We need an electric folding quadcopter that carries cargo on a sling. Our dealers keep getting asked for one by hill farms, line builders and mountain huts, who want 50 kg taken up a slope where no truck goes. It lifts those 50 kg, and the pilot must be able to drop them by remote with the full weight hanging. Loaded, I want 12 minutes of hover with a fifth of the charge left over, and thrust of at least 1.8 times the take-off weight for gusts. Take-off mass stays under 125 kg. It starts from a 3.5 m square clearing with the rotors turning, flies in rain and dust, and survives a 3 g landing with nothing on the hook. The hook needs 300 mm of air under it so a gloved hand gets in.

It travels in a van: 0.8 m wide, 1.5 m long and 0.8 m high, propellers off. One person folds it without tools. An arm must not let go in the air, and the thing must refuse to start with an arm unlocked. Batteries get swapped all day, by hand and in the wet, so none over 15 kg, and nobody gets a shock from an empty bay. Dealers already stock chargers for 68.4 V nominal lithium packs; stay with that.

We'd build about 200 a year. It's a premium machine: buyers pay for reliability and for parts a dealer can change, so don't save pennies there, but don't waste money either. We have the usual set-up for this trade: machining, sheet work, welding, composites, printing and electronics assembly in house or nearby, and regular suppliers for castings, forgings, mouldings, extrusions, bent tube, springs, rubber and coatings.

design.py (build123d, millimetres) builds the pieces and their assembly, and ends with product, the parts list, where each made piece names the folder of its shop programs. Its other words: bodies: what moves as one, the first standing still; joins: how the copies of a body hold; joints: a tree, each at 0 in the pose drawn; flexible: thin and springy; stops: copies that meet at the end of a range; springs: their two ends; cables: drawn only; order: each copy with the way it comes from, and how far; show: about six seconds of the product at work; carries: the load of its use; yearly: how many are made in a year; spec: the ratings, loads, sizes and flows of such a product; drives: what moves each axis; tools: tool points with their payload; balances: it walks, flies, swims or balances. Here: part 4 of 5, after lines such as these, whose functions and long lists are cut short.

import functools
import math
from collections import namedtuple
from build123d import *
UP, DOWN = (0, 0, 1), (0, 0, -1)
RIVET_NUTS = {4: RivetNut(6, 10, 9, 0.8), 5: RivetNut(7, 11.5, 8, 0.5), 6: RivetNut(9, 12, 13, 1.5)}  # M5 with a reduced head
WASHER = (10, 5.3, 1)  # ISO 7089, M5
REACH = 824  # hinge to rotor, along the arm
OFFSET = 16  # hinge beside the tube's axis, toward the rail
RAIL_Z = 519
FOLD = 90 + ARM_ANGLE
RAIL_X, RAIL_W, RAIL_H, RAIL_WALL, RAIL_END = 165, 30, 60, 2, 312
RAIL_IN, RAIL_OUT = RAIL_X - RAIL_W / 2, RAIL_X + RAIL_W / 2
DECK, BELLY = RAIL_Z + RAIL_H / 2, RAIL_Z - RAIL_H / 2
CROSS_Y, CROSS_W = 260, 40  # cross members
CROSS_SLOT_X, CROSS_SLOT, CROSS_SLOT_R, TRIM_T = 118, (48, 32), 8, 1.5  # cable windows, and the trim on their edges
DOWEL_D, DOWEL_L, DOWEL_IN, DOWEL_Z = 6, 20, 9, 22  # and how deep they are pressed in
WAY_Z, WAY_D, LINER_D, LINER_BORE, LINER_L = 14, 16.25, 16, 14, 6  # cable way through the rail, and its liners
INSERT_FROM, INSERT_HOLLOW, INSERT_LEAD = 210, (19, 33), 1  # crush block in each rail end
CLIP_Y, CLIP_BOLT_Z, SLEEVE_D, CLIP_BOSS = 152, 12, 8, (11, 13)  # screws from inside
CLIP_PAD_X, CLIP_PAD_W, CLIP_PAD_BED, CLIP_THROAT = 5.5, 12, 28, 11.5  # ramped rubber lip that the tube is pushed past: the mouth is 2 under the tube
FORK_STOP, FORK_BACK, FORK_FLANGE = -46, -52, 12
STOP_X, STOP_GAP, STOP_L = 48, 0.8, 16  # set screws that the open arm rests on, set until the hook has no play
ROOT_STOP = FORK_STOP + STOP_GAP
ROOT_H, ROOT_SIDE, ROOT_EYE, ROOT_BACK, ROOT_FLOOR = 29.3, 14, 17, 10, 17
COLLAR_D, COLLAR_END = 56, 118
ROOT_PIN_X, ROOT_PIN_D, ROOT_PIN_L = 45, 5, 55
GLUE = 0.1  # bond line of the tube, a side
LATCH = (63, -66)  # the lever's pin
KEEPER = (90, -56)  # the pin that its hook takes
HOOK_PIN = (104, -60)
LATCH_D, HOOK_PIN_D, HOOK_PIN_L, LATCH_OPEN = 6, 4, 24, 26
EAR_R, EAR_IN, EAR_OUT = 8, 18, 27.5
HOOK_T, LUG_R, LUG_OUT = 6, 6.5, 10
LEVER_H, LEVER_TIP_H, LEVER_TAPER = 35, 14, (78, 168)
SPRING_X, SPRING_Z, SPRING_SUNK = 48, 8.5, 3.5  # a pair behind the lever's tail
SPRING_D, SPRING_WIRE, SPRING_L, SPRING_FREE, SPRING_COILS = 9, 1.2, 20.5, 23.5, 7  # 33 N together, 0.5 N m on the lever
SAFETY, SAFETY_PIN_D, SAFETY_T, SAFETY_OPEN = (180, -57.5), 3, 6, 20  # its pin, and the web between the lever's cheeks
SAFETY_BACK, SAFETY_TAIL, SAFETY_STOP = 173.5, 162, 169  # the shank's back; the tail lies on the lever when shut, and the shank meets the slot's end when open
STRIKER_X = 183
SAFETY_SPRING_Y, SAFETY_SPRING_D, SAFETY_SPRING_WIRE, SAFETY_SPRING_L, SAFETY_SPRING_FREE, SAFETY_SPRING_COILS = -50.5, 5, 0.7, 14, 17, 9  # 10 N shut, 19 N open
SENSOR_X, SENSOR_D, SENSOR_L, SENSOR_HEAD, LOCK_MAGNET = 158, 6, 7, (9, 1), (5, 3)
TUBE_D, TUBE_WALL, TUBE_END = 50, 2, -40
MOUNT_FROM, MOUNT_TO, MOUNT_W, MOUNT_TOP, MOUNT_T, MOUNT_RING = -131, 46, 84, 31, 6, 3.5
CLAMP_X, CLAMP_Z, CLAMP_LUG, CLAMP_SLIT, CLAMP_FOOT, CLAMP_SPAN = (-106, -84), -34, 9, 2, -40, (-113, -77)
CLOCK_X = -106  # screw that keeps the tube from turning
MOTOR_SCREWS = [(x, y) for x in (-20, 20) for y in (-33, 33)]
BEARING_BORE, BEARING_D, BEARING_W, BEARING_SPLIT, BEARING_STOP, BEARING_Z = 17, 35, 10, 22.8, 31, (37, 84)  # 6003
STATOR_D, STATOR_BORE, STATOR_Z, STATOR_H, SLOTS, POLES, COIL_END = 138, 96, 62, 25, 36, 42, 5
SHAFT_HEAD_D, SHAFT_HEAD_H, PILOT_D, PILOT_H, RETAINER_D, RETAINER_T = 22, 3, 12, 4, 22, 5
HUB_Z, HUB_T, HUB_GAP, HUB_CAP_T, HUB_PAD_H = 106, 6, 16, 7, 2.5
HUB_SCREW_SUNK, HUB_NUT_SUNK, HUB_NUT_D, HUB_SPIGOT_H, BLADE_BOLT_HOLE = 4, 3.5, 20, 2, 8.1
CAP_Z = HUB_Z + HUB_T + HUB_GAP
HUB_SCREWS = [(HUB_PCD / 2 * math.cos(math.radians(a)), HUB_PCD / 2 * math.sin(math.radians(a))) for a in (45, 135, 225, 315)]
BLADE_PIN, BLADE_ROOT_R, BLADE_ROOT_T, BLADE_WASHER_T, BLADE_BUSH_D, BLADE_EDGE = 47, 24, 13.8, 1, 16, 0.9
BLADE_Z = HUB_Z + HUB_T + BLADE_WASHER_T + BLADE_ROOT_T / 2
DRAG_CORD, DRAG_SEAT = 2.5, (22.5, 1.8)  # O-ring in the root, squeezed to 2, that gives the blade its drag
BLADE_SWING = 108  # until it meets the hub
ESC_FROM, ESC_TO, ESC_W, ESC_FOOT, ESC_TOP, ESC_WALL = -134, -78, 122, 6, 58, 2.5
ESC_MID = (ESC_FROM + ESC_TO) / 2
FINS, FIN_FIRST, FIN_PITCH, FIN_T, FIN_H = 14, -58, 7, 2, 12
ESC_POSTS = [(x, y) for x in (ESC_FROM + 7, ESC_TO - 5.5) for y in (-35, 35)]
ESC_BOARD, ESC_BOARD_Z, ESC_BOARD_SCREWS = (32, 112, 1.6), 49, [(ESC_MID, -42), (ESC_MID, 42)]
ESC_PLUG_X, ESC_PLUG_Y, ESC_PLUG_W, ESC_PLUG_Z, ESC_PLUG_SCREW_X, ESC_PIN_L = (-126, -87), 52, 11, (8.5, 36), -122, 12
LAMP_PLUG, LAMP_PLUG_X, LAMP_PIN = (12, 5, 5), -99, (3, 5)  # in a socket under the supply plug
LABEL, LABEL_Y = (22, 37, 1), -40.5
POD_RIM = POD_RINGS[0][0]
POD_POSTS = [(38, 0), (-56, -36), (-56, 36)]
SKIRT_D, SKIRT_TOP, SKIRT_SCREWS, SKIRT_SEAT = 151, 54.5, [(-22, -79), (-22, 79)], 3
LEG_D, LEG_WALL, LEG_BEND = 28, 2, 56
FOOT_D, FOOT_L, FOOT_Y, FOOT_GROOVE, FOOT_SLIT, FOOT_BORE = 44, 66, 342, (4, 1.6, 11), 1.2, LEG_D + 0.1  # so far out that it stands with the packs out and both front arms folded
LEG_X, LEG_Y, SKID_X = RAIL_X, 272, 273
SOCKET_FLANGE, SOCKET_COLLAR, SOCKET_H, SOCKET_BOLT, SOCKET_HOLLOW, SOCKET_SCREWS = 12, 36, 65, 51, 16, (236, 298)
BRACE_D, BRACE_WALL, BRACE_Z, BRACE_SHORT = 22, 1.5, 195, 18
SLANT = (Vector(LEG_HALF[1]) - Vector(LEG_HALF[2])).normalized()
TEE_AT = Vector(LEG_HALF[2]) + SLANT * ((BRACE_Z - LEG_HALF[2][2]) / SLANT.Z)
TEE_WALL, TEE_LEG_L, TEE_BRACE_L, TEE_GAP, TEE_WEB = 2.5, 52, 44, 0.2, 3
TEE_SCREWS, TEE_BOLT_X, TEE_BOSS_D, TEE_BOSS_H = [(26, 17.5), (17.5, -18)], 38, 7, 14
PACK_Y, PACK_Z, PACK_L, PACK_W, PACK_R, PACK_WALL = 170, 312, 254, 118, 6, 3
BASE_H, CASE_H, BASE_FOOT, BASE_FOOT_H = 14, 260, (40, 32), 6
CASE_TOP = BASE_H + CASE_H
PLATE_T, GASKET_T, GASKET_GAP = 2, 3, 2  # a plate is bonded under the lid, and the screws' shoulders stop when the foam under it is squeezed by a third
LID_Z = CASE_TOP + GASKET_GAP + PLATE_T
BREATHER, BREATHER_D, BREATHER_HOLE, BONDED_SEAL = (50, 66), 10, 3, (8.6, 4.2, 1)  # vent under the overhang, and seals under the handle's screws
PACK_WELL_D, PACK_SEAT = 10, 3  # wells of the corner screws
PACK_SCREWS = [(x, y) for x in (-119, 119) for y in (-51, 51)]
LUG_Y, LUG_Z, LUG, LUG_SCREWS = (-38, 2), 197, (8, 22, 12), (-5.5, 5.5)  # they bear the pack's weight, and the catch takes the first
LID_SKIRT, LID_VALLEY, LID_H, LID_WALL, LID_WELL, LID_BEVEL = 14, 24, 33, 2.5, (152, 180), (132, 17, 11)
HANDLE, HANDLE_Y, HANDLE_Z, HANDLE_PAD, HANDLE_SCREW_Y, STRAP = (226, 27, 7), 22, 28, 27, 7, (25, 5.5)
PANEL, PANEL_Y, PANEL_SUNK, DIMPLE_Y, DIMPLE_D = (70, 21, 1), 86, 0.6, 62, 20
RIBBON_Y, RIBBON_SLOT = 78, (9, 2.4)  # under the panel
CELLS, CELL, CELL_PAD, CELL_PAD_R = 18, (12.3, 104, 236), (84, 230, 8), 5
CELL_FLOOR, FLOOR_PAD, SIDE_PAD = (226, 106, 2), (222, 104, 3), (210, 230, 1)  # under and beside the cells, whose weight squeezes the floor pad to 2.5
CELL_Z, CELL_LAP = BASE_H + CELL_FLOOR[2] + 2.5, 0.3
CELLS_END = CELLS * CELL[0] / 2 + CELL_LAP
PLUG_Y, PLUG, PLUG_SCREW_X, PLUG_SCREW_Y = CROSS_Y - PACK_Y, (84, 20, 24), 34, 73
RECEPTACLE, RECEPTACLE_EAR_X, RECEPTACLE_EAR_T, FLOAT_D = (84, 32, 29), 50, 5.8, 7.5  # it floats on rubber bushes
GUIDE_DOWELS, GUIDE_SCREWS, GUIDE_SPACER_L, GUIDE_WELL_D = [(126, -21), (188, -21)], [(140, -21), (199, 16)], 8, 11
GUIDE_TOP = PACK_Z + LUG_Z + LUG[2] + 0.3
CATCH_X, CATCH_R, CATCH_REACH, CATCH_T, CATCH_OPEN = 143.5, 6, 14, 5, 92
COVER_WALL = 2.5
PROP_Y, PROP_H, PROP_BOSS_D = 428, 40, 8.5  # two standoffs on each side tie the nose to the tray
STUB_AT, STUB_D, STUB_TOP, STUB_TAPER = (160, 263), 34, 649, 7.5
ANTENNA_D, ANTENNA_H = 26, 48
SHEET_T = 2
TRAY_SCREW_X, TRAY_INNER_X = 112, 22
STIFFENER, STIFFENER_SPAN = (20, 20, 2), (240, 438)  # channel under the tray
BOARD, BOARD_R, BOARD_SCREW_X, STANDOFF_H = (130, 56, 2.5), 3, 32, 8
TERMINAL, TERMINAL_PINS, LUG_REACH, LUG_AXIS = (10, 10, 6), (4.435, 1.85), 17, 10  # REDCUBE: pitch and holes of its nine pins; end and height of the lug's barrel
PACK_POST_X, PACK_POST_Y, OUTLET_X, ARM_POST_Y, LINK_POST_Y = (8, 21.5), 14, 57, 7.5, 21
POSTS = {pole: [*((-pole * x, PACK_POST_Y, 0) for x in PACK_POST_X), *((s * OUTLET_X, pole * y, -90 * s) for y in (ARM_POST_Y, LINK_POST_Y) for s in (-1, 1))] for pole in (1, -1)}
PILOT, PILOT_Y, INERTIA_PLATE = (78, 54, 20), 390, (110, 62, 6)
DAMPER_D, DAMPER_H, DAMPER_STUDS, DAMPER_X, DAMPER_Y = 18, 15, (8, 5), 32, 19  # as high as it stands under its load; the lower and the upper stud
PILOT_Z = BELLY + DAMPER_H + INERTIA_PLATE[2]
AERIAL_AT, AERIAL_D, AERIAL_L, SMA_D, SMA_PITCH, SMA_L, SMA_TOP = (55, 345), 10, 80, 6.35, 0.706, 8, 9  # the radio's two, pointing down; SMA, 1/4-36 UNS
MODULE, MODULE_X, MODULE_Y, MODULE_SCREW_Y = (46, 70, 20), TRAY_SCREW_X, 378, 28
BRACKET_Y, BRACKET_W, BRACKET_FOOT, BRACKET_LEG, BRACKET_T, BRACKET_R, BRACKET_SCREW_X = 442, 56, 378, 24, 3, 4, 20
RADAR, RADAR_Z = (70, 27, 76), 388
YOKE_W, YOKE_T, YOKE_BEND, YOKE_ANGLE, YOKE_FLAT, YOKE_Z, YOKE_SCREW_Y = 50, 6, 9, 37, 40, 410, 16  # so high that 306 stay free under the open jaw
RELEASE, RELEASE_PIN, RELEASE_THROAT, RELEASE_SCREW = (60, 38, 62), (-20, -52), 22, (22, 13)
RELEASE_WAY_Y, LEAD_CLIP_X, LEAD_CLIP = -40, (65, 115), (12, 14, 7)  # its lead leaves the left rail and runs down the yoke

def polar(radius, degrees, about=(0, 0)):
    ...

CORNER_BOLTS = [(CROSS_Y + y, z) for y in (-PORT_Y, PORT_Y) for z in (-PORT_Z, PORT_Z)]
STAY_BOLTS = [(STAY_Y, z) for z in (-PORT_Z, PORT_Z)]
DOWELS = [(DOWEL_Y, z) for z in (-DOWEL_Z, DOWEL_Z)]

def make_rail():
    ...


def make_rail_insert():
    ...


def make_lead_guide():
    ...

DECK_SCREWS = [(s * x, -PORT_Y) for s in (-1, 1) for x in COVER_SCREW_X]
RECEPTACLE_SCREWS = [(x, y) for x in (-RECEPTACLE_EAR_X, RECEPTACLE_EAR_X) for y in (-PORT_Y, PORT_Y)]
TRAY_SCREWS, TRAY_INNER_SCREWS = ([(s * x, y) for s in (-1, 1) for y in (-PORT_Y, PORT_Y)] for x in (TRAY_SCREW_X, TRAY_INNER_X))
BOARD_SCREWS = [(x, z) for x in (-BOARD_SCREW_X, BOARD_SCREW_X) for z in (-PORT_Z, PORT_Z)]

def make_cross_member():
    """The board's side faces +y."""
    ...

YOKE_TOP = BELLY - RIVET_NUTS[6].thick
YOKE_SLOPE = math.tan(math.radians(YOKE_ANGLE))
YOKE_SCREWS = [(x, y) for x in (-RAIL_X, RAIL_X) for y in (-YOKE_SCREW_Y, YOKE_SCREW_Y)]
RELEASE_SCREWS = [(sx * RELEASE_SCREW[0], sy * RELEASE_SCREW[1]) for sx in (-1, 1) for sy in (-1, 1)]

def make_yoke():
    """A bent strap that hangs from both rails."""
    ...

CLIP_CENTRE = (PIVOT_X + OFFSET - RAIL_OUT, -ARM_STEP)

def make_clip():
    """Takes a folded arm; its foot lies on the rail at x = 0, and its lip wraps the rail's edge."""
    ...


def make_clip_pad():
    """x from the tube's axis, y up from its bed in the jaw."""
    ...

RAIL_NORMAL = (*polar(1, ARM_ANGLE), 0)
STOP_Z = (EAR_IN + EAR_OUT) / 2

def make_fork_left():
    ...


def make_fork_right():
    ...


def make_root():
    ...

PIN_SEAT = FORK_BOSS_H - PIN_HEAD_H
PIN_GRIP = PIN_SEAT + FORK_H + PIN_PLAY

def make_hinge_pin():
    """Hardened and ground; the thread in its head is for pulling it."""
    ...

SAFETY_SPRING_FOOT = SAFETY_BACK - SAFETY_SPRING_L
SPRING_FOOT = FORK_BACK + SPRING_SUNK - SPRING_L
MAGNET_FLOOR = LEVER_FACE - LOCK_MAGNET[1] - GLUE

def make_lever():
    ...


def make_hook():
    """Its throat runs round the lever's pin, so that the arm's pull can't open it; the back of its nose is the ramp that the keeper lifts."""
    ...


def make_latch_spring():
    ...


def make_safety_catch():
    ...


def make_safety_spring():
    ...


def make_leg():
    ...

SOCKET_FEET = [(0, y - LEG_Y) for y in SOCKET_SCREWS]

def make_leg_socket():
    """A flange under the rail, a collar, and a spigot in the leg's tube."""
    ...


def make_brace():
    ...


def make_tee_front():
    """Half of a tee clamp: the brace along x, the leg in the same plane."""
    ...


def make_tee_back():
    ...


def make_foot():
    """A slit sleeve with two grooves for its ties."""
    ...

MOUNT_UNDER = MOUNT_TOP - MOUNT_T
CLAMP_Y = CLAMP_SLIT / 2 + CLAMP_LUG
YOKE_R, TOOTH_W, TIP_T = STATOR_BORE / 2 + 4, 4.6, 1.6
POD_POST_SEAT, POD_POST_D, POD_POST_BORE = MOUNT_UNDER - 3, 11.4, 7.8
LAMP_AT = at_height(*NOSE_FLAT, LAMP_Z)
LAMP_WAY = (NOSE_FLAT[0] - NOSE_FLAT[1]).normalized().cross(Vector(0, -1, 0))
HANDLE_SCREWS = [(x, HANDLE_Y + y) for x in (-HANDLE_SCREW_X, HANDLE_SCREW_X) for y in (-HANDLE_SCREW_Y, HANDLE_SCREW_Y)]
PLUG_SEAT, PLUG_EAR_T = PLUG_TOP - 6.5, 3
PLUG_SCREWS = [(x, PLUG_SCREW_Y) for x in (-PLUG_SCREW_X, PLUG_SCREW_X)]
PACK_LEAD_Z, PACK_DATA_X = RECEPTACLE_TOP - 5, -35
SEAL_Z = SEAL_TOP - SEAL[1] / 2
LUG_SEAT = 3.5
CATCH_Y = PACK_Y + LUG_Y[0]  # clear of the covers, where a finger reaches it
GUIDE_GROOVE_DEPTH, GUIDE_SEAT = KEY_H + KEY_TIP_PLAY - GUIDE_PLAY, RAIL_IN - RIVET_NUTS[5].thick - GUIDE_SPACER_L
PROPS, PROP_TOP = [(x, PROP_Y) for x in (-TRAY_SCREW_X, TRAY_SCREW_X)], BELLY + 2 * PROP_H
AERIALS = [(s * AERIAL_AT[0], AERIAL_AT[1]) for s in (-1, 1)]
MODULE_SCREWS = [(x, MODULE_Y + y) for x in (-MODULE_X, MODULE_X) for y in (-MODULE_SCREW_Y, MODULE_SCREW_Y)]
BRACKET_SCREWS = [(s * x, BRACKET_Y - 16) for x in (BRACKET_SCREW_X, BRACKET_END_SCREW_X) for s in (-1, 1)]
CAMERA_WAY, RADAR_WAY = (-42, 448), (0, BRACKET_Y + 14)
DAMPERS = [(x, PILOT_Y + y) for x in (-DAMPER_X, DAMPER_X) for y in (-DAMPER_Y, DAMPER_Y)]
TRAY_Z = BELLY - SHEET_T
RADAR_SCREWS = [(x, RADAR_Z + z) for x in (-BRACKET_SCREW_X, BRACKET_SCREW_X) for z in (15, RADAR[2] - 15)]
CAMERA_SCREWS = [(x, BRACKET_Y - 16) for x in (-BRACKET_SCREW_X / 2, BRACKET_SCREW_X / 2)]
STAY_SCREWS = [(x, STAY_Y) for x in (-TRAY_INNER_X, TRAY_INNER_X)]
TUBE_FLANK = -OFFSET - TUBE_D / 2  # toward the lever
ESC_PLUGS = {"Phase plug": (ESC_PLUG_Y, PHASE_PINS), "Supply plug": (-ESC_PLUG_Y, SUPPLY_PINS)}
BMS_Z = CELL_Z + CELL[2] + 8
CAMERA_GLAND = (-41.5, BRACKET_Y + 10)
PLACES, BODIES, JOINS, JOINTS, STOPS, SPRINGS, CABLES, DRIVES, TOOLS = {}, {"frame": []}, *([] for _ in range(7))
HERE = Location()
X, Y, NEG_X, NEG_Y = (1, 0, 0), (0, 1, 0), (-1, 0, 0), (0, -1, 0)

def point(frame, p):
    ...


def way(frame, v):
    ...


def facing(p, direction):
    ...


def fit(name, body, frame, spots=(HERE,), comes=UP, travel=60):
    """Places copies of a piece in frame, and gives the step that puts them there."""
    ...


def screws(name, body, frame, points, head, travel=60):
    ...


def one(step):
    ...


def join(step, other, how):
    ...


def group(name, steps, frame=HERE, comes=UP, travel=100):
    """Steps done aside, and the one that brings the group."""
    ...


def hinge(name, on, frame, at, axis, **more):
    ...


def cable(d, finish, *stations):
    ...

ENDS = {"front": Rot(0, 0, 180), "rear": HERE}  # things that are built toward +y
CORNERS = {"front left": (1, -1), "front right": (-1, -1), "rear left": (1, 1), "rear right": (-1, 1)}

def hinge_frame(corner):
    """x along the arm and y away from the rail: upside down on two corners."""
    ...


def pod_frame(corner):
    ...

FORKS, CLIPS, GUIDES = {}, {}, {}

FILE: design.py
def frame_steps():
    steps = []
    for sx in (1, -1):
        side = Rot(0, 0, 90 - 90 * sx) * Pos(RAIL_X, 0, RAIL_Z)
        rail = fit("Rail", "frame", side, comes=X)
        inserts = [join(fit("Rail insert", "frame", side * end, comes=Y, travel=110), rail, "glue") for end in ENDS.values()]  # epoxy fills their play
        sleeves = fit("Crush sleeve", "frame", side, [facing((-RAIL_W / 2, y, z), X) for y in (-CLIP_Y, CLIP_Y) for z in (-CLIP_BOLT_Z, CLIP_BOLT_Z)], NEG_X, 40)
        ways = [(sx * sy * CROSS_Y, -sy * WAY_Z) for sy in (-1, 1)] + [(sy * CROSS_Y, sy * WAY_Z) for sy in (-1, 1) if sx > 0]  # to the arms, and for the bus
        liners = join(fit("Short liner", "frame", side, [facing((-RAIL_W / 2, y, z), X) for y, z in ways], NEG_X, 20), rail, "glue")
        nuts = join(fit("Rivet nut", "frame", side, [Pos(0, y, -RAIL_H / 2) for y in (-YOKE_SCREW_Y, YOKE_SCREW_Y)], DOWN, 20), rail, "crimp")
        guide_nuts = join(fit("Rivet nut M5", "frame", side, [facing((-RAIL_W / 2, s * y, z), X) for s in (-1, 1) for y, z in GUIDE_SCREWS], NEG_X, 20), rail, "crimp")
        guides = [join(fit("Lead guide", "frame", side * end, [Plane((0, RAIL_END, 0), x_dir=NEG_X, z_dir=Y).location], Y, 10), insert, "glue") for end, insert in zip(ENDS.values(), inserts)]
        grommets = [fit("Grommet", "frame", side, [Pos(0, RELEASE_WAY_Y, -RAIL_H / 2)], DOWN, 10)] if sx > 0 else []
        steps += group(f"rail {sx:+d}", [rail, *inserts, sleeves, liners, nuts, guide_nuts, *guides, *grommets], side, X)
        if sx > 0:
            steps[-1] = {"put": steps[-1]["put"]}
            steps += [fit("Cross member", "frame", HERE, [end * Pos(0, CROSS_Y, RAIL_Z) for end in ENDS.values()], NEG_X)]
        for corner, (cx, sy) in CORNERS.items():
            if cx == sx:
                FORKS[corner] = fit("Fork left" if sx > 0 else "Fork right", "frame", hinge_frame(corner), comes=RAIL_NORMAL)
                dowels = fit("Dowel", "frame", HERE, [facing((sx * (RAIL_OUT + DOWEL_IN), sy * y, RAIL_Z + z), (-sx, 0, 0)) for y, z in DOWELS], (-sx, 0, 0), 20)
                steps += [*group(corner + " fork", [FORKS[corner], join(dowels, FORKS[corner], "press")], HERE, (sx, 0, 0), 60),
                          screws("Cap screw M6x55", "frame", HERE, [(sx * (RAIL_OUT + FORK_FLANGE), sy * y, RAIL_Z + z) for y, z in CORNER_BOLTS], (sx, 0, 0), 70),
                          screws("Cap screw M6x40", "frame", HERE, [(sx * RAIL_IN, sy * y, RAIL_Z + z) for y, z in STAY_BOLTS], (-sx, 0, 0)),
                          join(fit("Long liner", "frame", HERE, [facing((sx * (RAIL_OUT - LINER_L), sy * CROSS_Y, RAIL_Z - sy * WAY_Z), (sx, 0, 0))], (sx, 0, 0), 30), FORKS[corner], "glue")]
    for corner, (sx, sy) in CORNERS.items():
        end = Rot(0, 0, 90 - 90 * sy)
        hand = sx * sy
        guide = GUIDES[corner] = fit("Guide left" if hand > 0 else "Guide right", "frame", end)
        seat = join(screws("Insert M4x8", "frame", end, [(hand * CATCH_X, CATCH_Y, GUIDE_TOP)], UP, 15), guide, "press")  # set with heat
        at = Pos(sx * RAIL_OUT, sy * CLIP_Y, RAIL_Z) * Rot(0, 0, 90 - 90 * sx) * Rot(180 * (sy > 0), 0, 0)
        CLIPS[corner] = fit("Clip", "frame", at)
        lip = join(fit("Clip pad", "frame", at, [Plane((CLIP_CENTRE[0], CLIP_PAD_W / 2, CLIP_CENTRE[1] - CLIP_PAD_BED), x_dir=X, z_dir=NEG_Y).location], travel=15), CLIPS[corner], "glue")
        heights = (RAIL_Z - CLIP_BOLT_Z, RAIL_Z + CLIP_BOLT_Z)
        nuts = join(screws("Insert M5x8", "frame", HERE, [(sx * RAIL_OUT, sy * CLIP_Y, z) for z in heights], (-sx, 0, 0), 15), CLIPS[corner], "press")  # set with heat
        inward = (-sx, 0, 0)
        dowels = join(fit("Dowel", "frame", HERE, [facing((sx * (RAIL_IN - DOWEL_IN), sy * y, RAIL_Z + z), (sx, 0, 0)) for y, z in GUIDE_DOWELS], (sx, 0, 0), 20), guide, "press")
        spacers = screws("Guide spacer", "frame", HERE, [(sx * (GUIDE_SEAT + GUIDE_SPACER_L), sy * y, RAIL_Z + z) for y, z in GUIDE_SCREWS], inward, 30)
        for parts, screw, x, spots in ((group(corner + " clip", [CLIPS[corner], nuts, lip], HERE, (sx, 0, 0), 60), "Cap screw M5x40", RAIL_IN, [(CLIP_Y, z) for z in heights]),
                                       ([*group(corner + " guide", [guide, seat, dowels], HERE, inward, 50), spacers], "Cap screw M5x20", GUIDE_SEAT, [(y, RAIL_Z + z) for y, z in GUIDE_SCREWS])):
            steps += [*parts, screws("Washer M5", "frame", HERE, [(sx * x, sy * y, z) for y, z in spots], inward, 30),
                      screws(screw, "frame", HERE, [(sx * (x - WASHER[2]), sy * y, z) for y, z in spots], inward, 70)]
        socket = end * Pos(hand * LEG_X, LEG_Y, BELLY)
        steps += [fit("Leg socket", "frame", socket, comes=DOWN), screws("Cap screw M5x25", "frame", socket, [(x, y, -SOCKET_FLANGE) for x, y in SOCKET_FEET], DOWN)]
    return steps


def gear_steps():
    steps = []
    for side in ENDS.values():
        leg = fit("Leg", "frame", side, comes=DOWN, travel=45)
        spots = [Pos(SKID_X, y, FOOT_D / 2) * Rot(0, 90, 0) * Rot(90, 0, 0) for y in (-FOOT_Y, FOOT_Y)]
        feet = fit("Foot", "frame", side, spots, DOWN)
        ties = fit("Foot tie", "frame", side, [spot * Pos(0, 0, z) for spot in spots for z in (-FOOT_GROOVE[2], FOOT_GROOVE[2])])
        JOINS.extend([foot, one(leg), "glue"] for foot in feet["put"])
        JOINS.extend([tie, feet["put"][n // 2], "tie"] for n, tie in enumerate(ties["put"]))
        opened = {"put": feet["put"], "along": one(leg)}  # each is spread at its slit and pushed on from the side
        steps += group(one(leg) + " with feet", [leg, opened, {"put": ties["put"], "in_place": "tied"}], HERE, DOWN, 45)
        for s in (-1, 1):
            bolt = side * Pos(LEG_X, s * LEG_Y, BELLY - SOCKET_BOLT)
            steps += [screws("Button screw M5x35", "frame", bolt, [(0, s * LEG_D / 2, 0)], (0, s, 0)), screws("Lock nut M5", "frame", bolt, [(0, -s * LEG_D / 2, 0)], (0, -s, 0), 12)]
    for sy in (-1, 1):
        tees = []
        for sx in (-1, 1):
            up = Vector(sx * SLANT.X, sy * SLANT.Y, SLANT.Z)
            tees.append(Plane((sx * TEE_AT.X, sy * TEE_AT.Y, BRACE_Z), x_dir=(-sx, 0, 0), z_dir=Vector(-sx, 0, 0).cross(up)).location)
        halves = [[fit("Tee front", "frame", tee), fit("Tee back", "frame", tee, comes=DOWN)][::s] for tee, s in zip(tees, (1, -1))]
        brace = fit("Brace", "frame", HERE, [Plane((0, sy * TEE_AT.Y, BRACE_Z), x_dir=X, z_dir=(0, sy * SLANT.Y, SLANT.Z)).location], [-c for c in halves[0][0]["from"]])
        steps += [halves[0][0], halves[1][0], brace, halves[0][1], halves[1][1]]
        for tee in tees:
            seats = [*((x, y, TEE_GAP + TEE_WEB) for x, y in TEE_SCREWS), (TEE_BOLT_X, 0, TEE_BOSS_H)]
            steps += [screws("Cap screw M3x12", "frame", tee, seats[:-1], UP, 25), screws("Cap screw M3x35", "frame", tee, seats[-1:], UP, 45),
                      screws("Lock nut M3", "frame", tee, [(x, y, -z) for x, y, z in seats], DOWN, 20)]
    return steps


BOARD_Y = CROSS_Y + CROSS_W / 2 + STANDOFF_H
BOARD_AT = Plane((0, BOARD_Y, RAIL_Z), x_dir=NEG_X, z_dir=Y).location
BOARD_FACE = BOARD_Y + BOARD[2]

def electronics_steps():
    steps = []
    for name, end in ENDS.items():
        deck = end * Pos(0, CROSS_Y, DECK)
        at = end * BOARD_AT
        board = fit("Power board", "frame", at)
        terminals = [join(fit(piece, "frame", at, [Pos(x, y, BOARD[2]) * Rot(0, 0, turn) for x, y, turn in POSTS[pole]], travel=20), board, "solder")
                     for piece, pole in (("Battery terminal", 1), ("Return terminal", -1))]
        face = at * Pos(0, 0, -STANDOFF_H)
        socket, feet = fit("Battery socket", "frame", deck), [Pos(x, y, 0) for x, y in RECEPTACLE_SCREWS]
        seal = fit("Socket seal", "frame", face, [Pos(0, SEAL_Z - RAIL_Z, 0)], travel=20)
        JOINS.append([one(seal), f"Cross member-{1 + (name == 'rear')}", "glue"])
        steps += [fit("Edge trim", "frame", face, [Pos(x, 0, -RAIL_WALL) for x in (-CROSS_SLOT_X, CROSS_SLOT_X)], travel=10),
                  socket, fit("Float bush", "frame", deck, feet, travel=40), fit("Shoulder screw", "frame", deck, feet), seal,
                  screws("Short standoff", "frame", face, [(x, y, 0) for x, y in BOARD_SCREWS], UP, 20), *group(name + " board", [board, *terminals], at, UP, 40),
                  screws("Button screw M3x8", "frame", at, [(x, y, BOARD[2]) for x, y in BOARD_SCREWS], UP, 30)]
        floor = end * Pos(0, 0, TRAY_Z)
        if name == "rear":
            steps += [fit("Tail plate", "frame", floor, comes=DOWN, travel=20)]
        else:
            tray = fit("Tray", "frame", floor)
            plate = fit("Inertia plate", "frame", end, [Pos(0, PILOT_Y, BELLY + DAMPER_H)])
            pilot = [plate, fit("Damper", "frame", end, [Pos(x, y, BELLY) for x, y in DAMPERS], DOWN, 15), join(fit("Flight controller", "frame", end, [Pos(0, PILOT_Y, PILOT_Z)]), plate, "glue")]
            bracket = [fit("Camera bracket", "frame", end), fit("Radar", "frame", end, [Pos(0, BRACKET_Y + RADAR[1] / 2, RADAR_Z)], Y),
                       screws("Button screw M3x8", "frame", end, [(x, BRACKET_Y - BRACKET_T, z) for x, z in RADAR_SCREWS], NEG_Y),
                       fit("Camera", "frame", end, [Pos(0, 0, BRACKET_FOOT)], DOWN),
                       screws("Button screw M3x8", "frame", end, [(x, y, BRACKET_FOOT + BRACKET_T) for x, y in CAMERA_SCREWS], UP, 20)]
            steps += group("avionics", [
                tray, fit("Grommet", "frame", floor, [Pos(x, y) for x, y in (CAMERA_WAY, RADAR_WAY)], travel=10), *group("camera", bracket, HERE, DOWN),
                screws("Button screw M4x12", "frame", floor, [(x, y, SHEET_T) for x, y in BRACKET_SCREWS], UP),
                screws("Lock nut M4", "frame", floor, [(x, y, -BRACKET_T) for x, y in BRACKET_SCREWS], DOWN, 15),
                *group("flight controller", pilot, HERE, UP, 30), screws("Lock nut M3", "frame", floor, [(x, y, 0) for x, y in DAMPERS], DOWN, 15),
                fit("Converter", "frame", floor, [Pos(MODULE_X, MODULE_Y, SHEET_T)]), fit("Radio", "frame", floor, [Pos(-MODULE_X, MODULE_Y, SHEET_T)]),
                fit("Aerial socket", "frame", floor, [Pos(x, y, SHEET_T) for x, y in AERIALS], travel=20), fit("Link aerial", "frame", floor, [Pos(x, y, 0) for x, y in AERIALS], DOWN, 20),
                fit("Stiffener", "frame", floor, [Pos(x, 0, 0) for x in (-TRAY_SCREW_X, TRAY_SCREW_X)], DOWN),
                screws("Button screw M3x10", "frame", floor, [(x, y, -STIFFENER[2]) for x, y in MODULE_SCREWS], DOWN)], end, (0, 1, -0.2), 120)
        under = floor * Pos(0, CROSS_Y, 0)
        screw, seat = ("Button screw M4x8", 0) if name == "rear" else ("Button screw M4x10", -STIFFENER[2])
        steps += [screws(screw, "frame", under, [(x, y, seat) for x, y in TRAY_SCREWS], DOWN),
                  screws("Button screw M4x8", "frame", under, [(x, y, 0) for x, y in TRAY_INNER_SCREWS if name == "rear" or y < 0], DOWN)]
        if name == "front":
            steps += [screws("Button screw M4x12", "frame", floor, [(x, y, -BRACKET_T) for x, y in STAY_SCREWS], DOWN)]
    return steps


def on_yoke(x):
    """A place on the upper face of the yoke's left leg, with x up the slope."""
    return Pos(x, 0, YOKE_Z + (x - YOKE_FLAT) * YOKE_SLOPE) * Rot(0, -YOKE_ANGLE, 0)


def cargo_steps():
    release, under = "cargo release", Pos(0, 0, YOKE_Z - YOKE_T)
    yoke, case, jaw = fit("Load yoke", "frame", HERE), fit("Release case", "frame", under, comes=DOWN), fit("Release jaw", release, under)
    steps = [yoke, {**case, "put": case["put"] + jaw["put"]}, screws("Cap screw M4x20", "frame", under, [(x, y, -4) for x, y in RELEASE_SCREWS], DOWN, 90),
             screws("Lock nut M4", "frame", under, [(x, y, YOKE_T) for x, y in RELEASE_SCREWS], UP, 20), join(fit("Lead clip", "frame", HERE, [on_yoke(x) for x in LEAD_CLIP_X], travel=20), yoke, "glue")]
    hinge(release, "frame", under, (RELEASE_PIN[0], 0, RELEASE_PIN[1]), Y, range=[0, 80])
    DRIVES.append({"joint": release, "by": [one(case), one(jaw)], "rated": 16, "peak": 32, "speed": 70, "brake": True})  # its worm locks itself
    TOOLS.append({"on": one(jaw), "at": point(under, (0, 0, RELEASE_PIN[1] + 7)), "payload_kg": 50})
    return [*group("yoke", steps, HERE, DOWN, 60), screws("Cap screw M6x20", "frame", HERE, [(x, y, YOKE_TOP - YOKE_T) for x, y in YOKE_SCREWS], DOWN)]


def motor_steps(corner, pod):
    arm, rotor = corner + " arm", corner + " rotor"
    spin = pod * Rot(0, 0, 90)
    base = fit("Motor base", arm, pod)
    steps, inner = [base], []
    for z, comes in zip(BEARING_Z, (DOWN, UP)):
        outer = join(fit("Bearing outer ring", arm, pod, [Pos(0, 0, z)], comes, 30), base, "press")
        inner.append(fit("Bearing inner ring", rotor, pod, [Pos(0, 0, z)]))
        steps.append({**outer, "put": outer["put"] + inner[-1]["put"]})
    steps.insert(2, fit("Bearing spacer", rotor, pod, [Pos(0, 0, BEARING_Z[0] + BEARING_W)]))
    stator, winding = join(fit("Stator", arm, pod, [Pos(0, 0, STATOR_Z)]), base, "glue"), fit("Winding", arm, pod, [Pos(0, 0, STATOR_Z)])
    bell = fit("Bell", rotor, spin)
    ring, shaft = join(fit("Magnet ring", rotor, spin, comes=DOWN), bell, "glue"), join(fit("Rotor shaft", rotor, spin, travel=90), bell, "press")
    for race in inner:
        join(race, shaft, "press")
    foot = BEARING_Z[0] - RETAINER_T
    steps += [{**stator, "put": stator["put"] + winding["put"]}, *group(corner + " bell", [bell, shaft, ring], pod, UP, 80),
              fit("Retainer", rotor, spin, [Pos(0, 0, foot)], DOWN, 25), screws("Countersunk screw M6x16", rotor, spin, [(0, 0, foot)], DOWN, 35)]
    clockwise = math.prod(CORNERS[corner]) < 0
    hinge(rotor, arm, pod, (0, 0, HUB_Z), DOWN if clockwise else UP)
    DRIVES.append({"joint": rotor, "by": [one(stator), one(ring)], "rated": 16, "peak": 33, "speed": 2600 * 6})
    return group(corner + " motor", steps, pod, UP, 40)


def propeller_steps(corner):
    rotor, spin = corner + " rotor", pod_frame(corner) * Rot(0, 0, 90)
    bolts = (BLADE_PIN, -BLADE_PIN)
    seat = HUB_Z + HUB_T
    steps = [fit("Hub", rotor, spin, [Pos(0, 0, HUB_Z)]), screws("Countersunk screw M8x40", rotor, spin, [(x, 0, HUB_Z) for x in bolts], DOWN),
             fit("Blade bush", rotor, spin, [Pos(x, 0, seat) for x in bolts]), fit("Blade washer", rotor, spin, [Pos(x, 0, seat) for x in bolts])]
    upper = fit("Blade washer", rotor, spin, [Pos(x, 0, CAP_Z - BLADE_WASHER_T) for x in bolts])
    for n, washer in enumerate(upper["put"]):
        name, at = f"{corner} blade {n + 1}", spin * Rot(0, 0, 180 * n) * Pos(BLADE_PIN, 0, BLADE_Z)
        hand = "CW" if math.prod(CORNERS[corner]) < 0 else "CCW"
        core = fit("Blade core " + hand, name, at)
        steps += group(name, [core, join(fit("Blade " + hand, name, at), core, "overmould")], at, UP, 60)
        steps.append(fit("Drag ring", name, at, [Pos(0, 0, (BLADE_ROOT_T / 2 - DRAG_SEAT[1] + CAP_Z - BLADE_WASHER_T - BLADE_Z) / 2)], travel=20))
        hinge(name, rotor, at, (0, 0, 0), DOWN if n else UP, range=[-BLADE_SWING, BLADE_SWING], holds_by=[one(steps[-1]), washer])
    steps += [upper, fit("Hub cap", rotor, spin, [Pos(0, 0, CAP_Z)]),
              screws("Lock nut M8", rotor, spin, [(x, 0, CAP_Z + HUB_CAP_T + HUB_PAD_H - HUB_NUT_SUNK) for x in bolts], UP, 20)]
    return [*group(corner + " propeller", steps, spin, UP, 40),
            screws("Button screw M6x35", rotor, spin, [(x, y, CAP_Z + HUB_CAP_T - HUB_SCREW_SUNK) for x, y in HUB_SCREWS], UP)]


def stowed(corner):
    """What moves before an arm folds: its blades lie back along it, and the rear ones are turned clear of the nose."""
    return {corner + " safety": SAFETY_OPEN, corner + " latch": LATCH_OPEN, corner + " blade 1": 90, corner + " blade 2": 90, corner + " rotor": -40 * (CORNERS[corner][1] > 0)}


def arm_steps(corner):
    arm, latch, safety, at, pod = corner + " arm", corner + " latch", corner + " safety", hinge_frame(corner), pod_frame(corner)
    head = CORNERS[corner][0]  # the side of the hinge pin's head, in the hinge's frame
    root = fit("Arm root", arm, at)
    bushes = [join(screws("Hinge bush", arm, at, [(0, 0, s * ROOT_H)], (0, 0, s), 20), root, "press") for s in (1, -1)]
    keeper = join(fit("Dowel", arm, at, [Pos(*KEEPER, -LUG_OUT)], travel=45), root, "press")
    tube = join(fit("Arm tube", arm, at, comes=X, travel=120), root, "glue")
    sensor = join(screws("Lock sensor", arm, at, [(SENSOR_X, TUBE_FLANK, 0)], NEG_Y, 15), tube, "glue")
    nut = join(fit("Rivet nut M4", arm, at, [facing((STRIKER_X, TUBE_FLANK, 0), Y)], NEG_Y, 20), tube, "crimp")
    striker = screws("Shoulder screw", arm, at, [(STRIKER_X, TUBE_FLANK - RIVET_NUTS[4].thick, 0)], NEG_Y, 20)
    cross_pin = join(fit("Root pin", arm, at, [Pos(ROOT_PIN_X, -OFFSET, -ROOT_PIN_L / 2)], travel=70), root, "press")
    mount = join(fit("Motor mount", arm, pod, comes=X, travel=110), tube, "clamp")
    case = fit("Controller case", arm, pod)
    controller = [case, fit("Speed controller", arm, pod, comes=DOWN, travel=80), screws("Button screw M3x6", arm, pod, [(x, y, ESC_BOARD_Z) for x, y in ESC_BOARD_SCREWS], DOWN, 80),
                  join(fit("Rating plate", arm, pod, [Pos(ESC_MID, LABEL_Y, ESC_TOP + FIN_H)]), case, "glue")]
    phases, supply = (fit(name, arm, pod, comes=DOWN, travel=80) for name in ESC_PLUGS)
    plugs = [phases, supply, screws("Cap screw M3x35", arm, pod, [(ESC_PLUG_SCREW_X, y, ESC_PLUG_Z[0]) for y, _ in ESC_PLUGS.values()], DOWN),
             join(fit("Lamp plug", arm, pod, [Pos(LAMP_PLUG_X, -ESC_PLUG_Y, ESC_PLUG_Z[0])], DOWN), supply, "press")]
    shell = fit("Pod shell", arm, pod)
    lamp = join(fit("Position lamp", arm, pod, [facing(LAMP_AT, LAMP_WAY)], tuple(LAMP_WAY), 20), shell, "glue")
    steps = [root, *bushes, keeper, tube, sensor, nut, striker, cross_pin, mount, screws("Button screw M5x8", arm, pod, [(CLOCK_X, 0, MOUNT_TOP)], UP),
             screws("Cap screw M5x20", arm, pod, [(x, CLAMP_Y, CLAMP_Z) for x in CLAMP_X], Y),
             *group(corner + " controller", controller, pod, UP, 90), screws("Cap screw M4x12", arm, pod, [(x, y, MOUNT_UNDER) for x, y in ESC_POSTS], DOWN, 80),
             fit("Pod skirt", arm, pod), *motor_steps(corner, pod), screws("Cap screw M5x12", arm, pod, [(x, y, MOUNT_UNDER) for x, y in MOTOR_SCREWS], DOWN),
             *plugs, *group(corner + " shell", [shell, lamp], pod, DOWN, 90), screws("Cap screw M4x8", arm, pod, [(x, y, POD_POST_SEAT) for x, y in POD_POSTS], DOWN, 80),
             screws("Tapping screw 2.9x9.5", arm, pod, [(x, y, POD_RIM + SKIRT_SEAT) for x, y in SKIRT_SCREWS], UP)]
    lever = fit("Lock lever", latch, at)
    hook = fit("Latch hook", latch, at, comes=Y, travel=40)
    hook_pin = join(fit("Hook pin", latch, at, [Pos(*HOOK_PIN, -HOOK_PIN_L / 2)], travel=40), lever, "press")
    join(hook, hook_pin, "press")
    magnet = join(fit("Lock magnet", latch, at, [facing((SENSOR_X, MAGNET_FLOOR + GLUE, 0), Y)], Y, 10), lever, "glue")
    seats = [(x, SAFETY_SPRING_Y, 0) for x in (SAFETY_SPRING_FOOT, SAFETY_BACK)]
    catch_spring, catch = fit("Safety spring", latch, at, [facing(seats[0], X)], X, 35), fit("Safety catch", safety, at, comes=NEG_Y, travel=30)
    catch["turn"] = {"at": point(at, (*SAFETY, 0)), "axis": way(at, UP), "angle": SAFETY_OPEN - 3}  # it goes in tilted, past the striker's head
    catch_pin = join(fit("Safety pin", latch, at, [Pos(*SAFETY, -LEVER_TIP_H / 2)], travel=25), lever, "press")
    SPRINGS.append({"copy": one(catch_spring), "from": [latch, point(at, seats[0])], "to": [safety, point(at, seats[1])]})
    springs = fit("Latch spring", "frame", at, [facing((SPRING_X, SPRING_FOOT, z), Y) for z in (-SPRING_Z, SPRING_Z)], NEG_Y, 30)
    for spring, z in zip(springs["put"], (-SPRING_Z, SPRING_Z)):
        SPRINGS.append({"copy": spring, "from": ["frame", point(at, (SPRING_X, SPRING_FOOT + SPRING_L, z))], "to": [latch, point(at, (SPRING_X, SPRING_FOOT, z))]})
    rests = screws("Set screw", "frame", at, [(STOP_X, ROOT_STOP - STOP_L, z) for z in (-STOP_Z, STOP_Z)], NEG_Y, 30)
    circlip = fit("Circlip", "frame", at, [facing((0, 0, head * (PIN_SEAT - PIN_GRIP)), (0, 0, -head))])
    fork = FORKS[corner]
    after = stowed(corner)
    if CORNERS[corner][1] > 0:
        ahead = corner.replace("rear", "front")
        after = {**stowed(ahead), ahead + " latch": 0, ahead + " safety": 0, ahead + " arm": FOLD, **after}
    hinge(latch, "frame", at, (*LATCH, 0), DOWN, range=[0, LATCH_OPEN], after={safety: SAFETY_OPEN})
    hinge(safety, latch, at, (*SAFETY, 0), UP, range=[0, SAFETY_OPEN])
    # Open, the hook holds it against the set screws; folded, the clip.
    hinge(arm, "frame", at, (0, 0, 0), UP, range=[0, FOLD], after=after, holds_by=[one(hook), one(keeper)])
    clip = one(CLIPS[("rear" if "front" in corner else "front") + corner[corner.index(" "):]])
    STOPS.extend([{"joint": arm, "at": 0, "between": [one(root), one(rests)]}, {"joint": arm, "at": FOLD, "between": [one(tube), clip]},
                  {"joint": latch, "at": 0, "between": [one(lever), one(fork)]}, {"joint": latch, "at": LATCH_OPEN, "between": [one(lever), one(fork)]},
                  *({"joint": safety, "at": angle, "between": [one(catch), one(lever)]} for angle in (0, SAFETY_OPEN))])
    return [*group(arm, steps, at, (0.7, 0.7, 0), 130),
            screws("Hinge pin", "frame", at, [(0, 0, head * PIN_SEAT)], (0, 0, head), 90), {"put": circlip["put"], "in_place": "opened"}, springs,
            *group(latch, [lever, hook, hook_pin, magnet, catch_spring], at, (0.44, -0.9, 0), 45), join(fit("Lever pin", "frame", at, [Pos(*LATCH, -EAR_OUT)], (0, 0, head), 70), fork, "press"), rests,
            catch, catch_pin]


def cover_steps():
    tail = fit("Tail cover", "frame", HERE)
    antennas = join(fit("Antenna", "frame", HERE, [Pos(s * STUB_AT[0], STUB_AT[1], STUB_TOP - COVER_WALL - ANTENNA_H) for s in (-1, 1)], DOWN, 170), tail, "glue")
    front = ENDS["front"]
    nose = fit("Nose cover", "frame", front)
    inserts = join(screws("Insert M4x8", "frame", front, [(x, y, PROP_TOP) for x, y in PROPS], DOWN, 15), nose, "press")  # set with heat
    props = [screws("Long standoff", "frame", front, [(x, y, z) for x, y in PROPS], DOWN) for z in (PROP_TOP, PROP_TOP - PROP_H)]
    return [*group("nose", [nose, inserts, *props], HERE, UP, 200), screws("Button screw M4x10", "frame", front, [(x, y, TRAY_Z - STIFFENER[2]) for x, y in PROPS], DOWN), *group("tail", [tail, antennas], HERE, UP, 180),
            *(screws("Button screw M4x8", "frame", end, [(x, CROSS_Y + y, DECK + COVER_WALL) for x, y in DECK_SCREWS], UP, 110) for end in ENDS.values())]


def pack_frame(name):
    return ENDS[name] * Pos(0, PACK_Y, PACK_Z)


def battery_steps(name):
    pack, at, end = name + " battery", pack_frame(name), ENDS[name]
    top = at * Pos(0, 0, LID_Z)
    lid, base = fit("Battery lid", pack, top), fit("Battery base", pack, at, comes=DOWN)
    floor = join(fit("Cell floor", pack, at, [Pos(0, 0, BASE_H)]), base, "glue")
    cushion = join(fit("Floor pad", pack, at, [Pos(0, 0, BASE_H + CELL_FLOOR[2])]), floor, "glue")
    cells = join(fit("Cell stack", pack, at, [Pos(0, 0, CELL_Z)]), cushion, "glue")
    middle = CELL_Z + CELL[2] / 2
    pads = [join(fit(piece, pack, at, [Plane(Vector(side) * reach + Vector(0, 0, middle), x_dir=along, z_dir=side).location], side, 20), cells, "glue")
            for piece, reach, along, sides in (("Cell pad", CELLS_END, Y, (X, NEG_X)), ("Side pad", CELL[1] / 2, X, (Y, NEG_Y))) for side in sides]
    case = join(fit("Battery case", pack, at, travel=280), base, "glue")  # the stack is padded on the open base, and the case is lowered over it
    steps = [base, floor, cushion, cells, *pads, case, screws("Cap screw M4x12", pack, at, [(x, y, BASE_H - PACK_SEAT) for x, y in PACK_SCREWS], DOWN)]
    for turn, s in ((HERE, 1), (Rot(0, 0, 180), -1)):
        face = at * turn * Pos(PACK_L / 2, 0, LUG_Z + LUG[2] / 2)
        lugs = fit("Battery lug", pack, face, [Pos(0, s * y, 0) for y in LUG_Y], X)
        steps += [lugs, screws("Cap screw M4x8", pack, face, [(LUG_SEAT, s * lug + y, 0) for lug in LUG_Y for y in LUG_SCREWS], X)]
    STOPS.append({"joint": pack, "at": 0, "between": [lugs["put"][-1], one(GUIDES["front left" if name == "front" else "rear right"])]})
    plate = join(fit("Plug plate", pack, top, [Pos(0, 0, -PLATE_T)], DOWN), lid, "glue")
    breather = join(fit("Breather", pack, top, [Pos(*BREATHER, 0)], travel=10), plate, "glue")
    lid_steps = [lid, fit("Battery handle", pack, top, [Pos(0, HANDLE_Y, HANDLE_Z)]), screws("Bonded seal", pack, top, [(x, y, HANDLE_Z - LID_WALL) for x, y in HANDLE_SCREWS], DOWN),
                 screws("Button screw M4x8", pack, top, [(x, y, HANDLE_Z - LID_WALL - BONDED_SEAL[2]) for x, y in HANDLE_SCREWS], DOWN),
                 fit("Battery plug", pack, top, comes=DOWN), screws("Tapping screw 2.9x9.5", pack, top, [(x, y, PLUG_SEAT - PLUG_EAR_T) for x, y in PLUG_SCREWS], DOWN),
                 *group(name + " plate", [plate, breather], at, DOWN, 60), join(fit("Lid gasket", pack, top, [Pos(0, 0, -PLATE_T - GASKET_T)], DOWN), plate, "glue"),
                 join(fit("Charge panel", pack, top, [Pos(0, PANEL_Y, LID_VALLEY - PANEL_SUNK)]), lid, "glue")]
    potting = join(join(fit("Potting", pack, at), case, "glue"), cells, "glue")
    steps += [{"put": potting["put"], "in_place": "poured"}, join(fit("Management board", pack, at, [Pos(0, 0, BMS_Z)]), cells, "glue"), *group(name + " lid", lid_steps, at, UP, 50),
              screws("Shoulder screw", pack, at, [(x, y, CASE_TOP) for x, y in PACK_SCREWS], UP)]
    steps = group(pack, steps, at, UP, 360)
    for side, s in (("a", 1), ("b", -1)):
        catch, seat = f"{name} catch {side}", end * Pos(s * CATCH_X, CATCH_Y, GUIDE_TOP) * Rot(0, 0, 90 - 90 * s)
        button, washer = fit("Catch" if s > 0 else "Catch mirrored", catch, seat, travel=130), fit("Wave washer", "frame", seat, [Pos(0, 0, CATCH_T)])
        steps += [button, washer, fit("Shoulder screw", "frame", seat)]
        hinge(catch, "frame", seat, (0, 0, 0), (0, 0, s), range=[0, CATCH_OPEN], holds_by=[one(washer), one(button)])
    JOINTS.append({"name": pack, "type": "slide", "on": "frame", "moves": pack, "at": point(at, (0, 0, 0)), "axis": list(UP), "range": [0, 330], "comes_out": True, "holds_by": "hand",
                   "after": {f"{name} catch {side}": 90 for side in "ab"}})
    return steps


ORDER = [*frame_steps(), *gear_steps(), *electronics_steps(), *cargo_steps(), *(step for corner in CORNERS for step in arm_steps(corner)), *cover_steps(),
         *(step for corner in CORNERS for step in propeller_steps(corner)), *(step for name in ENDS for step in battery_steps(name))]


# ---------------------------------------------------------------- cables: the camera's hangs outside
POWER_D, LINK_D, PHASE_D, SIGNAL_D, BUS_D, THIN_D, RIBBON_T = 5, 6, 6, 4, 3, 2, 0.5  # 10 AWG; 8 AWG
LUG_EXIT, LUG_MID = OUTLET_X + LUG_REACH, BOARD_FACE + LUG_AXIS
SOCKET_TOP = BOARD_FACE + 6  # of the board's small sockets
ARM_SOCKET, PACK_SOCKET, BUS_SOCKET, RELEASE_SOCKET, AUX_SOCKET = (42, -4), (-28, -4), (19, -21), (0, -21), (0, -6)  # x, and z from the board's middle
SLACK = [(x, 14 * (-1) ** n) for n, x in enumerate(range(-640, -279, 60))]  # waves in the tube, 45 mm in all, that the folding arm draws on


def stations(body, frame, *points):
    return [(body, frame, p, v) for p, v in points]


def flipped(points, sx):
    return [((sx * x, y, z), (sx * u, v, w)) for (x, y, z), (u, v, w) in points]


def backward(run):
    return [(body, frame, p, [-c for c in v]) for body, frame, p, v in reversed(run)]


def from_socket(socket):
    return (socket[0], SOCKET_TOP, RAIL_Z + socket[1]), Y


def to_fork(level, y, z):
    """Through the cross member's window, the rail and the fork's flange, at y and z from the middle of the way."""
    return [((RAIL_IN - 4, CROSS_Y + y, level + z), X), ((RAIL_OUT + FORK_FLANGE - 3, CROSS_Y + y, level + z), X)]


def to_supply_plug(y, z, turned_z, plug_z):
    """Out of the tube at y and z, round under the mount's cheek, and up to the plug."""
    r, face = (y + ESC_PLUG_Y) / 2, ESC_PLUG_X[1]
    return [((TUBE_END - 140, y, z), X), ((TUBE_END, y, z), X), ((TUBE_END + r, y - r, (z + turned_z) / 2), (0, -1, 0.05)), ((TUBE_END, -ESC_PLUG_Y, turned_z), (-1, 0, 0.2)),
            ((face + 4, -ESC_PLUG_Y, plug_z), NEG_X), ((face, -ESC_PLUG_Y, plug_z), NEG_X)]

def arm_cables(corner):
    sx, sy = CORNERS[corner]
    arm, end, at, pod, hand = corner + " arm", ENDS[corner.split()[0]], hinge_frame(corner), pod_frame(corner), sx * sy
    level = RAIL_Z - sy * WAY_Z
    up = sx  # from the way through the rail toward the tube, along the hinge's z
    for colour, (y, z), side, heights in (("red", (3, 3), 1, (-16, 10, 25)), ("black", (3, -3), -1, (-11, 1, 19.5))):
        start = [((LUG_EXIT, LUG_MID, RAIL_Z + side * ARM_POST_Y), X), ((CROSS_SLOT_X + 2, CROSS_Y + 20, level + sy * 6 + z), (1, -1.2, 0))]
        cable(POWER_D, colour, *stations("frame", end, *flipped([*start, *to_fork(level, y, z)], hand)),
              *stations(arm, at, ((ROOT_FLOOR + 10, -27, -up * 4 - hand * z), (1, 0.1, up * 0.3)), ((COLLAR_END, -OFFSET - 8, -hand * z * 2), X)),
              *stations(arm, pod, *(((x, side * 9, wave), X) for x, wave in SLACK), *to_supply_plug(side * 10, *heights)))
    start = [from_socket(ARM_SOCKET), ((ARM_SOCKET[0] + 15, SOCKET_TOP + 15, RAIL_Z), X), ((LUG_EXIT + 6, LUG_MID + 6, RAIL_Z), (1, -0.6, 0)),
             ((CROSS_SLOT_X - 6, CROSS_Y + 20, level + sy * 6), (1, -1, 0))]
    cable(SIGNAL_D, "grey", *stations("frame", end, *flipped([*start, *to_fork(level, -3, 0)], hand)),
          *stations(arm, at, ((ROOT_FLOOR + 10, -22.5, -up * 4), (1, 0, up * 0.3)), ((COLLAR_END, -OFFSET - 4, 0), X)),
          *stations(arm, pod, *(((x, 0, wave), X) for x, wave in SLACK), *to_supply_plug(0, -12, -13, 11.5)))
    cable(THIN_D, "black", *stations(arm, at, ((SENSOR_X + SENSOR_D / 2, TUBE_FLANK + SENSOR_L - 2, 0), X)),
          *stations(arm, pod, ((STRIKER_X - REACH, hand * 18, -7), X), *to_supply_plug(hand * 18, -10, -6, 15.2)))
    for x, z, colour in ((-7, 25, "yellow"), (0, 18.5, "blue"), (7, 12, "orange")):  # the motor's own leads, beside the platform
        cable(PHASE_D, colour, *stations(arm, pod, ((ESC_PLUG_X[1], ESC_PLUG_Y, z), X), ((TUBE_END, ESC_PLUG_Y, z), X), ((x, YOKE_R + 6, STATOR_Z - COIL_END), UP)))
    back, plug_z = LAMP_AT - LAMP_WAY * 6, ESC_PLUG_Z[0] - LAMP_PLUG[2] / 2
    cable(THIN_D, "white", *stations(arm, pod, (tuple(back), tuple(-LAMP_WAY)), ((52, 22, -12), (-1, 0.6, 0)), ((18, 0, -11), NEG_Y), ((-20, -ESC_PLUG_Y - 11, -9), NEG_X),  # slack, to lower the shell
                                     ((-70, -ESC_PLUG_Y - 2, -4), (-1, 0, 0.3)), ((LAMP_PLUG_X + LAMP_PLUG[0] / 2, -ESC_PLUG_Y, plug_z), NEG_X)))


def round_the_rail(start, x, z, radius):
    """From a lug out to the rail's open end, and into it."""
    centre, rise = (x - radius, RAIL_END - 1), start[0][2] - z
    return [start, *(((*polar(radius, a, centre), z + rise * share), (*polar(1, a - 90), slope * rise)) for a, share, slope in ((145, 0.55, -0.013), (70, 0.17, -0.013), (0, 0, 0))),
            ((x, INSERT_FROM, z), NEG_Y)]


def frame_cables():
    front, rear = ENDS["front"], ENDS["rear"]
    for sx in (1, -1):
        for colour, s in (("red", 1), ("black", -1)):  # the link between the two boards, a pair in each rail
            half = round_the_rail(((LUG_EXIT, LUG_MID, RAIL_Z + s * LINK_POST_Y), X), RAIL_X - 2, RAIL_Z + s * 3.2, 19)
            cable(LINK_D, colour, *stations("frame", front, *flipped(half, -sx)), *backward(stations("frame", rear, *flipped(half, sx))))
        x, foot = RAIL_X + 6, STUB_TOP - COVER_WALL - ANTENNA_H  # antenna
        cable(THIN_D, "black", *stations("frame", rear, *flipped([((*STUB_AT, foot), DOWN), ((x - 4, RAIL_END - 14, DECK + 12), (0, 1, -0.3)), ((x, RAIL_END + 13, RAIL_Z + 16), DOWN),
                                                                 ((x, RAIL_END - 2, RAIL_Z), NEG_Y)], sx)),
              *stations("frame", front, *flipped([((x, RAIL_END + 15, RAIL_Z), Y), ((MODULE_X, PILOT_Y - 12, RAIL_Z), NEG_X), ((72, PILOT_Y - 11, PILOT_Z + 26), NEG_X),
                                                 ((PILOT[0] / 2, PILOT_Y - 10, PILOT_Z + 12), NEG_X)], -sx)))
    halves = [[from_socket(BUS_SOCKET), ((BUS_SOCKET[0] + 20, SOCKET_TOP + 16, RAIL_Z - 14), X), ((LUG_EXIT + 6, LUG_MID + 9, RAIL_Z + sy * 12), (1, -0.5, 0)),
               ((CROSS_SLOT_X - 4, CROSS_Y + 20, RAIL_Z + sy * 9), (1, -1, 0)), ((RAIL_IN - 4, CROSS_Y + 3, RAIL_Z + sy * WAY_Z), X), ((RAIL_X + 4, CROSS_Y - 22, RAIL_Z + sy * 11), NEG_Y),
               ((RAIL_X + 5, CLIP_Y + 20, RAIL_Z + sy * 5), NEG_Y)] for sy in (-1, 1)]
    cable(SIGNAL_D, "grey", *stations("frame", front, *flipped(halves[0], -1)), *backward(stations("frame", rear, *halves[1])))
    to_rail = [from_socket(RELEASE_SOCKET), ((22, SOCKET_TOP + 22, RAIL_Z - 20), X), ((LUG_EXIT + 4, LUG_MID + 14, RAIL_Z - 16), (1, -0.6, 0)), ((CROSS_SLOT_X - 12, CROSS_Y + 20, RAIL_Z - 9), (1, -1.2, 0)),
               ((RAIL_IN - 4, CROSS_Y - 2, RAIL_Z - WAY_Z), X), ((RAIL_X - 3, CROSS_Y - 18, RAIL_Z - 13), NEG_Y), ((RAIL_X - 8, CLIP_Y + 15, RAIL_Z - 4), NEG_Y), ((RAIL_X - 8, CLIP_Y - 15, RAIL_Z - 4), NEG_Y)]
    down = [((RAIL_X - 2, RELEASE_WAY_Y - 20, RAIL_Z - 11), Y), ((RAIL_X, RELEASE_WAY_Y, BELLY), DOWN), ((RAIL_IN, RELEASE_WAY_Y, BELLY - 14), NEG_X), ((LEAD_CLIP_X[1] + 16, -YOKE_W / 2, BELLY - 3), (-0.1, 1, 0))]
    cable(BUS_D, "black", *stations("frame", front, *flipped(to_rail, -1)), *stations("frame", HERE, *down), *(("frame", on_yoke(x), (0, 0, LEAD_CLIP[2] / 2), NEG_X) for x in LEAD_CLIP_X[::-1]),
          *stations("frame", HERE, ((YOKE_FLAT - 10, 0, YOKE_Z + 4), NEG_X), ((8, -YOKE_W / 2 + 3, YOKE_Z + 4), NEG_Y), ((2, -YOKE_W / 2 - 8, YOKE_Z - 8), DOWN), ((0, -RELEASE[1] / 2, YOKE_Z - 22), Y)))
    for name, end in ENDS.items():
        pack, at, back = name + " battery", pack_frame(name), CROSS_Y + RECEPTACLE[1] / 2
        for colour, s in (("red", 1), ("black", -1)):
            for n, x in enumerate(PACK_POST_X):  # two leads to a pole, from the end cells to the board
                cable(LINK_D, colour, *stations("frame", end, ((s * x, back, PACK_LEAD_Z), Y), ((s * x, back + 7, PACK_LEAD_Z), Y), ((s * x, LUG_MID, RAIL_Z + PACK_POST_Y + LUG_REACH), DOWN)))
                cable(LINK_D, colour, *stations(pack, at, ((s * (16.5 + 7 * n), 33, BMS_Z + 14), (0, 1, 0.7)), ((s * (16.5 + 7 * n), PLUG_Y - PLUG[1] / 2, LID_Z + 7), Y)))
                cable(LINK_D, colour, *stations(pack, at, ((s * 107, -10 + 8 * n, BMS_Z), UP), ((s * 87, -10 + 8 * n, BMS_Z + 22), (-s, 0, 0)), ((s * 67, -10 + 8 * n, BMS_Z + 3), DOWN)))
        cable(BUS_D, "white", *stations("frame", end, ((PACK_DATA_X, back, PACK_LEAD_Z), Y), ((PACK_DATA_X, BOARD_FACE, PACK_LEAD_Z), Y), ((PACK_DATA_X, SOCKET_TOP + 16, RAIL_Z + 20), DOWN)),
              *backward(stations("frame", end, from_socket(PACK_SOCKET))))
        cable(THIN_D, "white", *stations(pack, at, ((-60, 36, BMS_Z + 3), UP), ((-50, 58, LID_Z + 10), Y), ((-PLUG[0] / 2, PLUG_Y - 4, LID_Z + 8), (1, 0.5, 0))))
        cable(RIBBON_T, "orange", *stations(pack, at, ((0, RIBBON_Y, LID_Z + LID_VALLEY - PANEL_SUNK), DOWN), ((0, RIBBON_Y - 6, LID_Z + 17), NEG_Y), ((0, 34, BMS_Z + 3), DOWN)))
    level, near, far = BELLY + 12, MODULE_Y - MODULE[1] / 2, MODULE_Y + MODULE[1] / 2
    beside = MODULE_X - MODULE[0] / 2
    # Every lead reaches the flight controller in a bow, so that none bridges the dampers.
    bow = [((beside, PILOT_Y - 2, level), NEG_X), ((beside - 15, PILOT_Y + 14, level + 6), (0, 1, 0.4)), ((beside - 28, PILOT_Y + 26, PILOT_Z + 5), NEG_X), ((PILOT[0] / 2, PILOT_Y + 16, PILOT_Z + 8), NEG_X)]
    for n, (x, y) in enumerate(AERIALS):
        cable(THIN_D, "brown", *stations("frame", front, ((x, y, BELLY + SMA_TOP), UP), ((x - 10, y + 4, BELLY + SMA_TOP + 10), NEG_X), *[((-60, y + 7, BELLY + SMA_TOP + 10), NEG_X)] * n,
                                         ((-beside, near + 6 + 10 * n, level), NEG_X)))
    for d, colour, points in (
            (SIGNAL_D, "red", [((AUX_SOCKET[0], BOARD_FACE + 16, RAIL_Z + AUX_SOCKET[1]), Y), ((45, near - 10, level + 8), (1, 0.3, 0)), ((beside, near + 10, level), X)]),
            (BUS_D, "red", bow), (BUS_D, "grey", flipped(bow, -1)),
            (SIGNAL_D, "grey", [from_socket(BUS_SOCKET), ((12, near - 6, level + 16), (-0.3, 0.6, 1)), ((0, PILOT_Y - PILOT[1] / 2, PILOT_Z + 16), Y)]),
            (BUS_D, "black", [((0, PILOT_Y + PILOT[1] / 2, PILOT_Z + 10), Y), ((0, RADAR_WAY[1] - 14, PILOT_Z + 20), Y), ((*RADAR_WAY, BELLY), DOWN), ((*RADAR_WAY, RADAR_Z + RADAR[2]), DOWN)]),
            (SIGNAL_D, "black", [((-MODULE_X + 12, far, level + 2), Y), ((-72, far + 22, level + 8), (1, 0.4, 0)), ((*CAMERA_WAY, BELLY), DOWN), ((-52, CAMERA_WAY[1], 425), DOWN),
                                 ((*CAMERA_GLAND, BRACKET_FOOT + 9), DOWN)])):
        cable(d, colour, *stations("frame", front, *points))


for corner in CORNERS:
    arm_cables(corner)
frame_cables()


def copies(name, piece):
    return [at * piece for at in PLACES[name]]


if __name__ == "__main__":
    assembly = Compound(children=[
        *copies("Rail", make_rail()),  # Rail
        *copies("Rail insert", make_rail_insert()),  # Rail insert
        *copies("Lead guide", make_lead_guide()),  # Lead guide
        *copies("Load yoke", make_yoke()),  # Load yoke
        *copies("Cross member", make_cross_member()),  # Cross member
        *copies("Fork left", make_fork_left()),  # Fork left
        *copies("Fork right", make_fork_right()),  # Fork right
        *copies("Clip", make_clip()),  # Clip
        *copies("Clip pad", make_clip_pad()),  # Clip pad
        *copies("Arm root", make_root()),  # Arm root
        *copies("Hinge pin", make_hinge_pin()),  # Hinge pin
        *copies("Lock lever", make_lever()),  # Lock lever
        *copies("Latch hook", make_hook()),  # Latch hook
        *copies("Latch spring", make_latch_spring()),  # Latch spring
        *copies("Safety catch", make_safety_catch()),  # Safety catch
        *copies("Safety spring", make_safety_spring()),  # Safety spring
        *copies("Leg", make_leg()),  # Leg
        *copies("Leg socket", make_leg_socket()),  # Leg socket
        *copies("Brace", make_brace()),  # Brace
        *copies("Tee front", make_tee_front()),  # Tee front
        *copies("Tee back", make_tee_back()),  # Tee back
        *copies("Foot", make_foot()),  # Foot
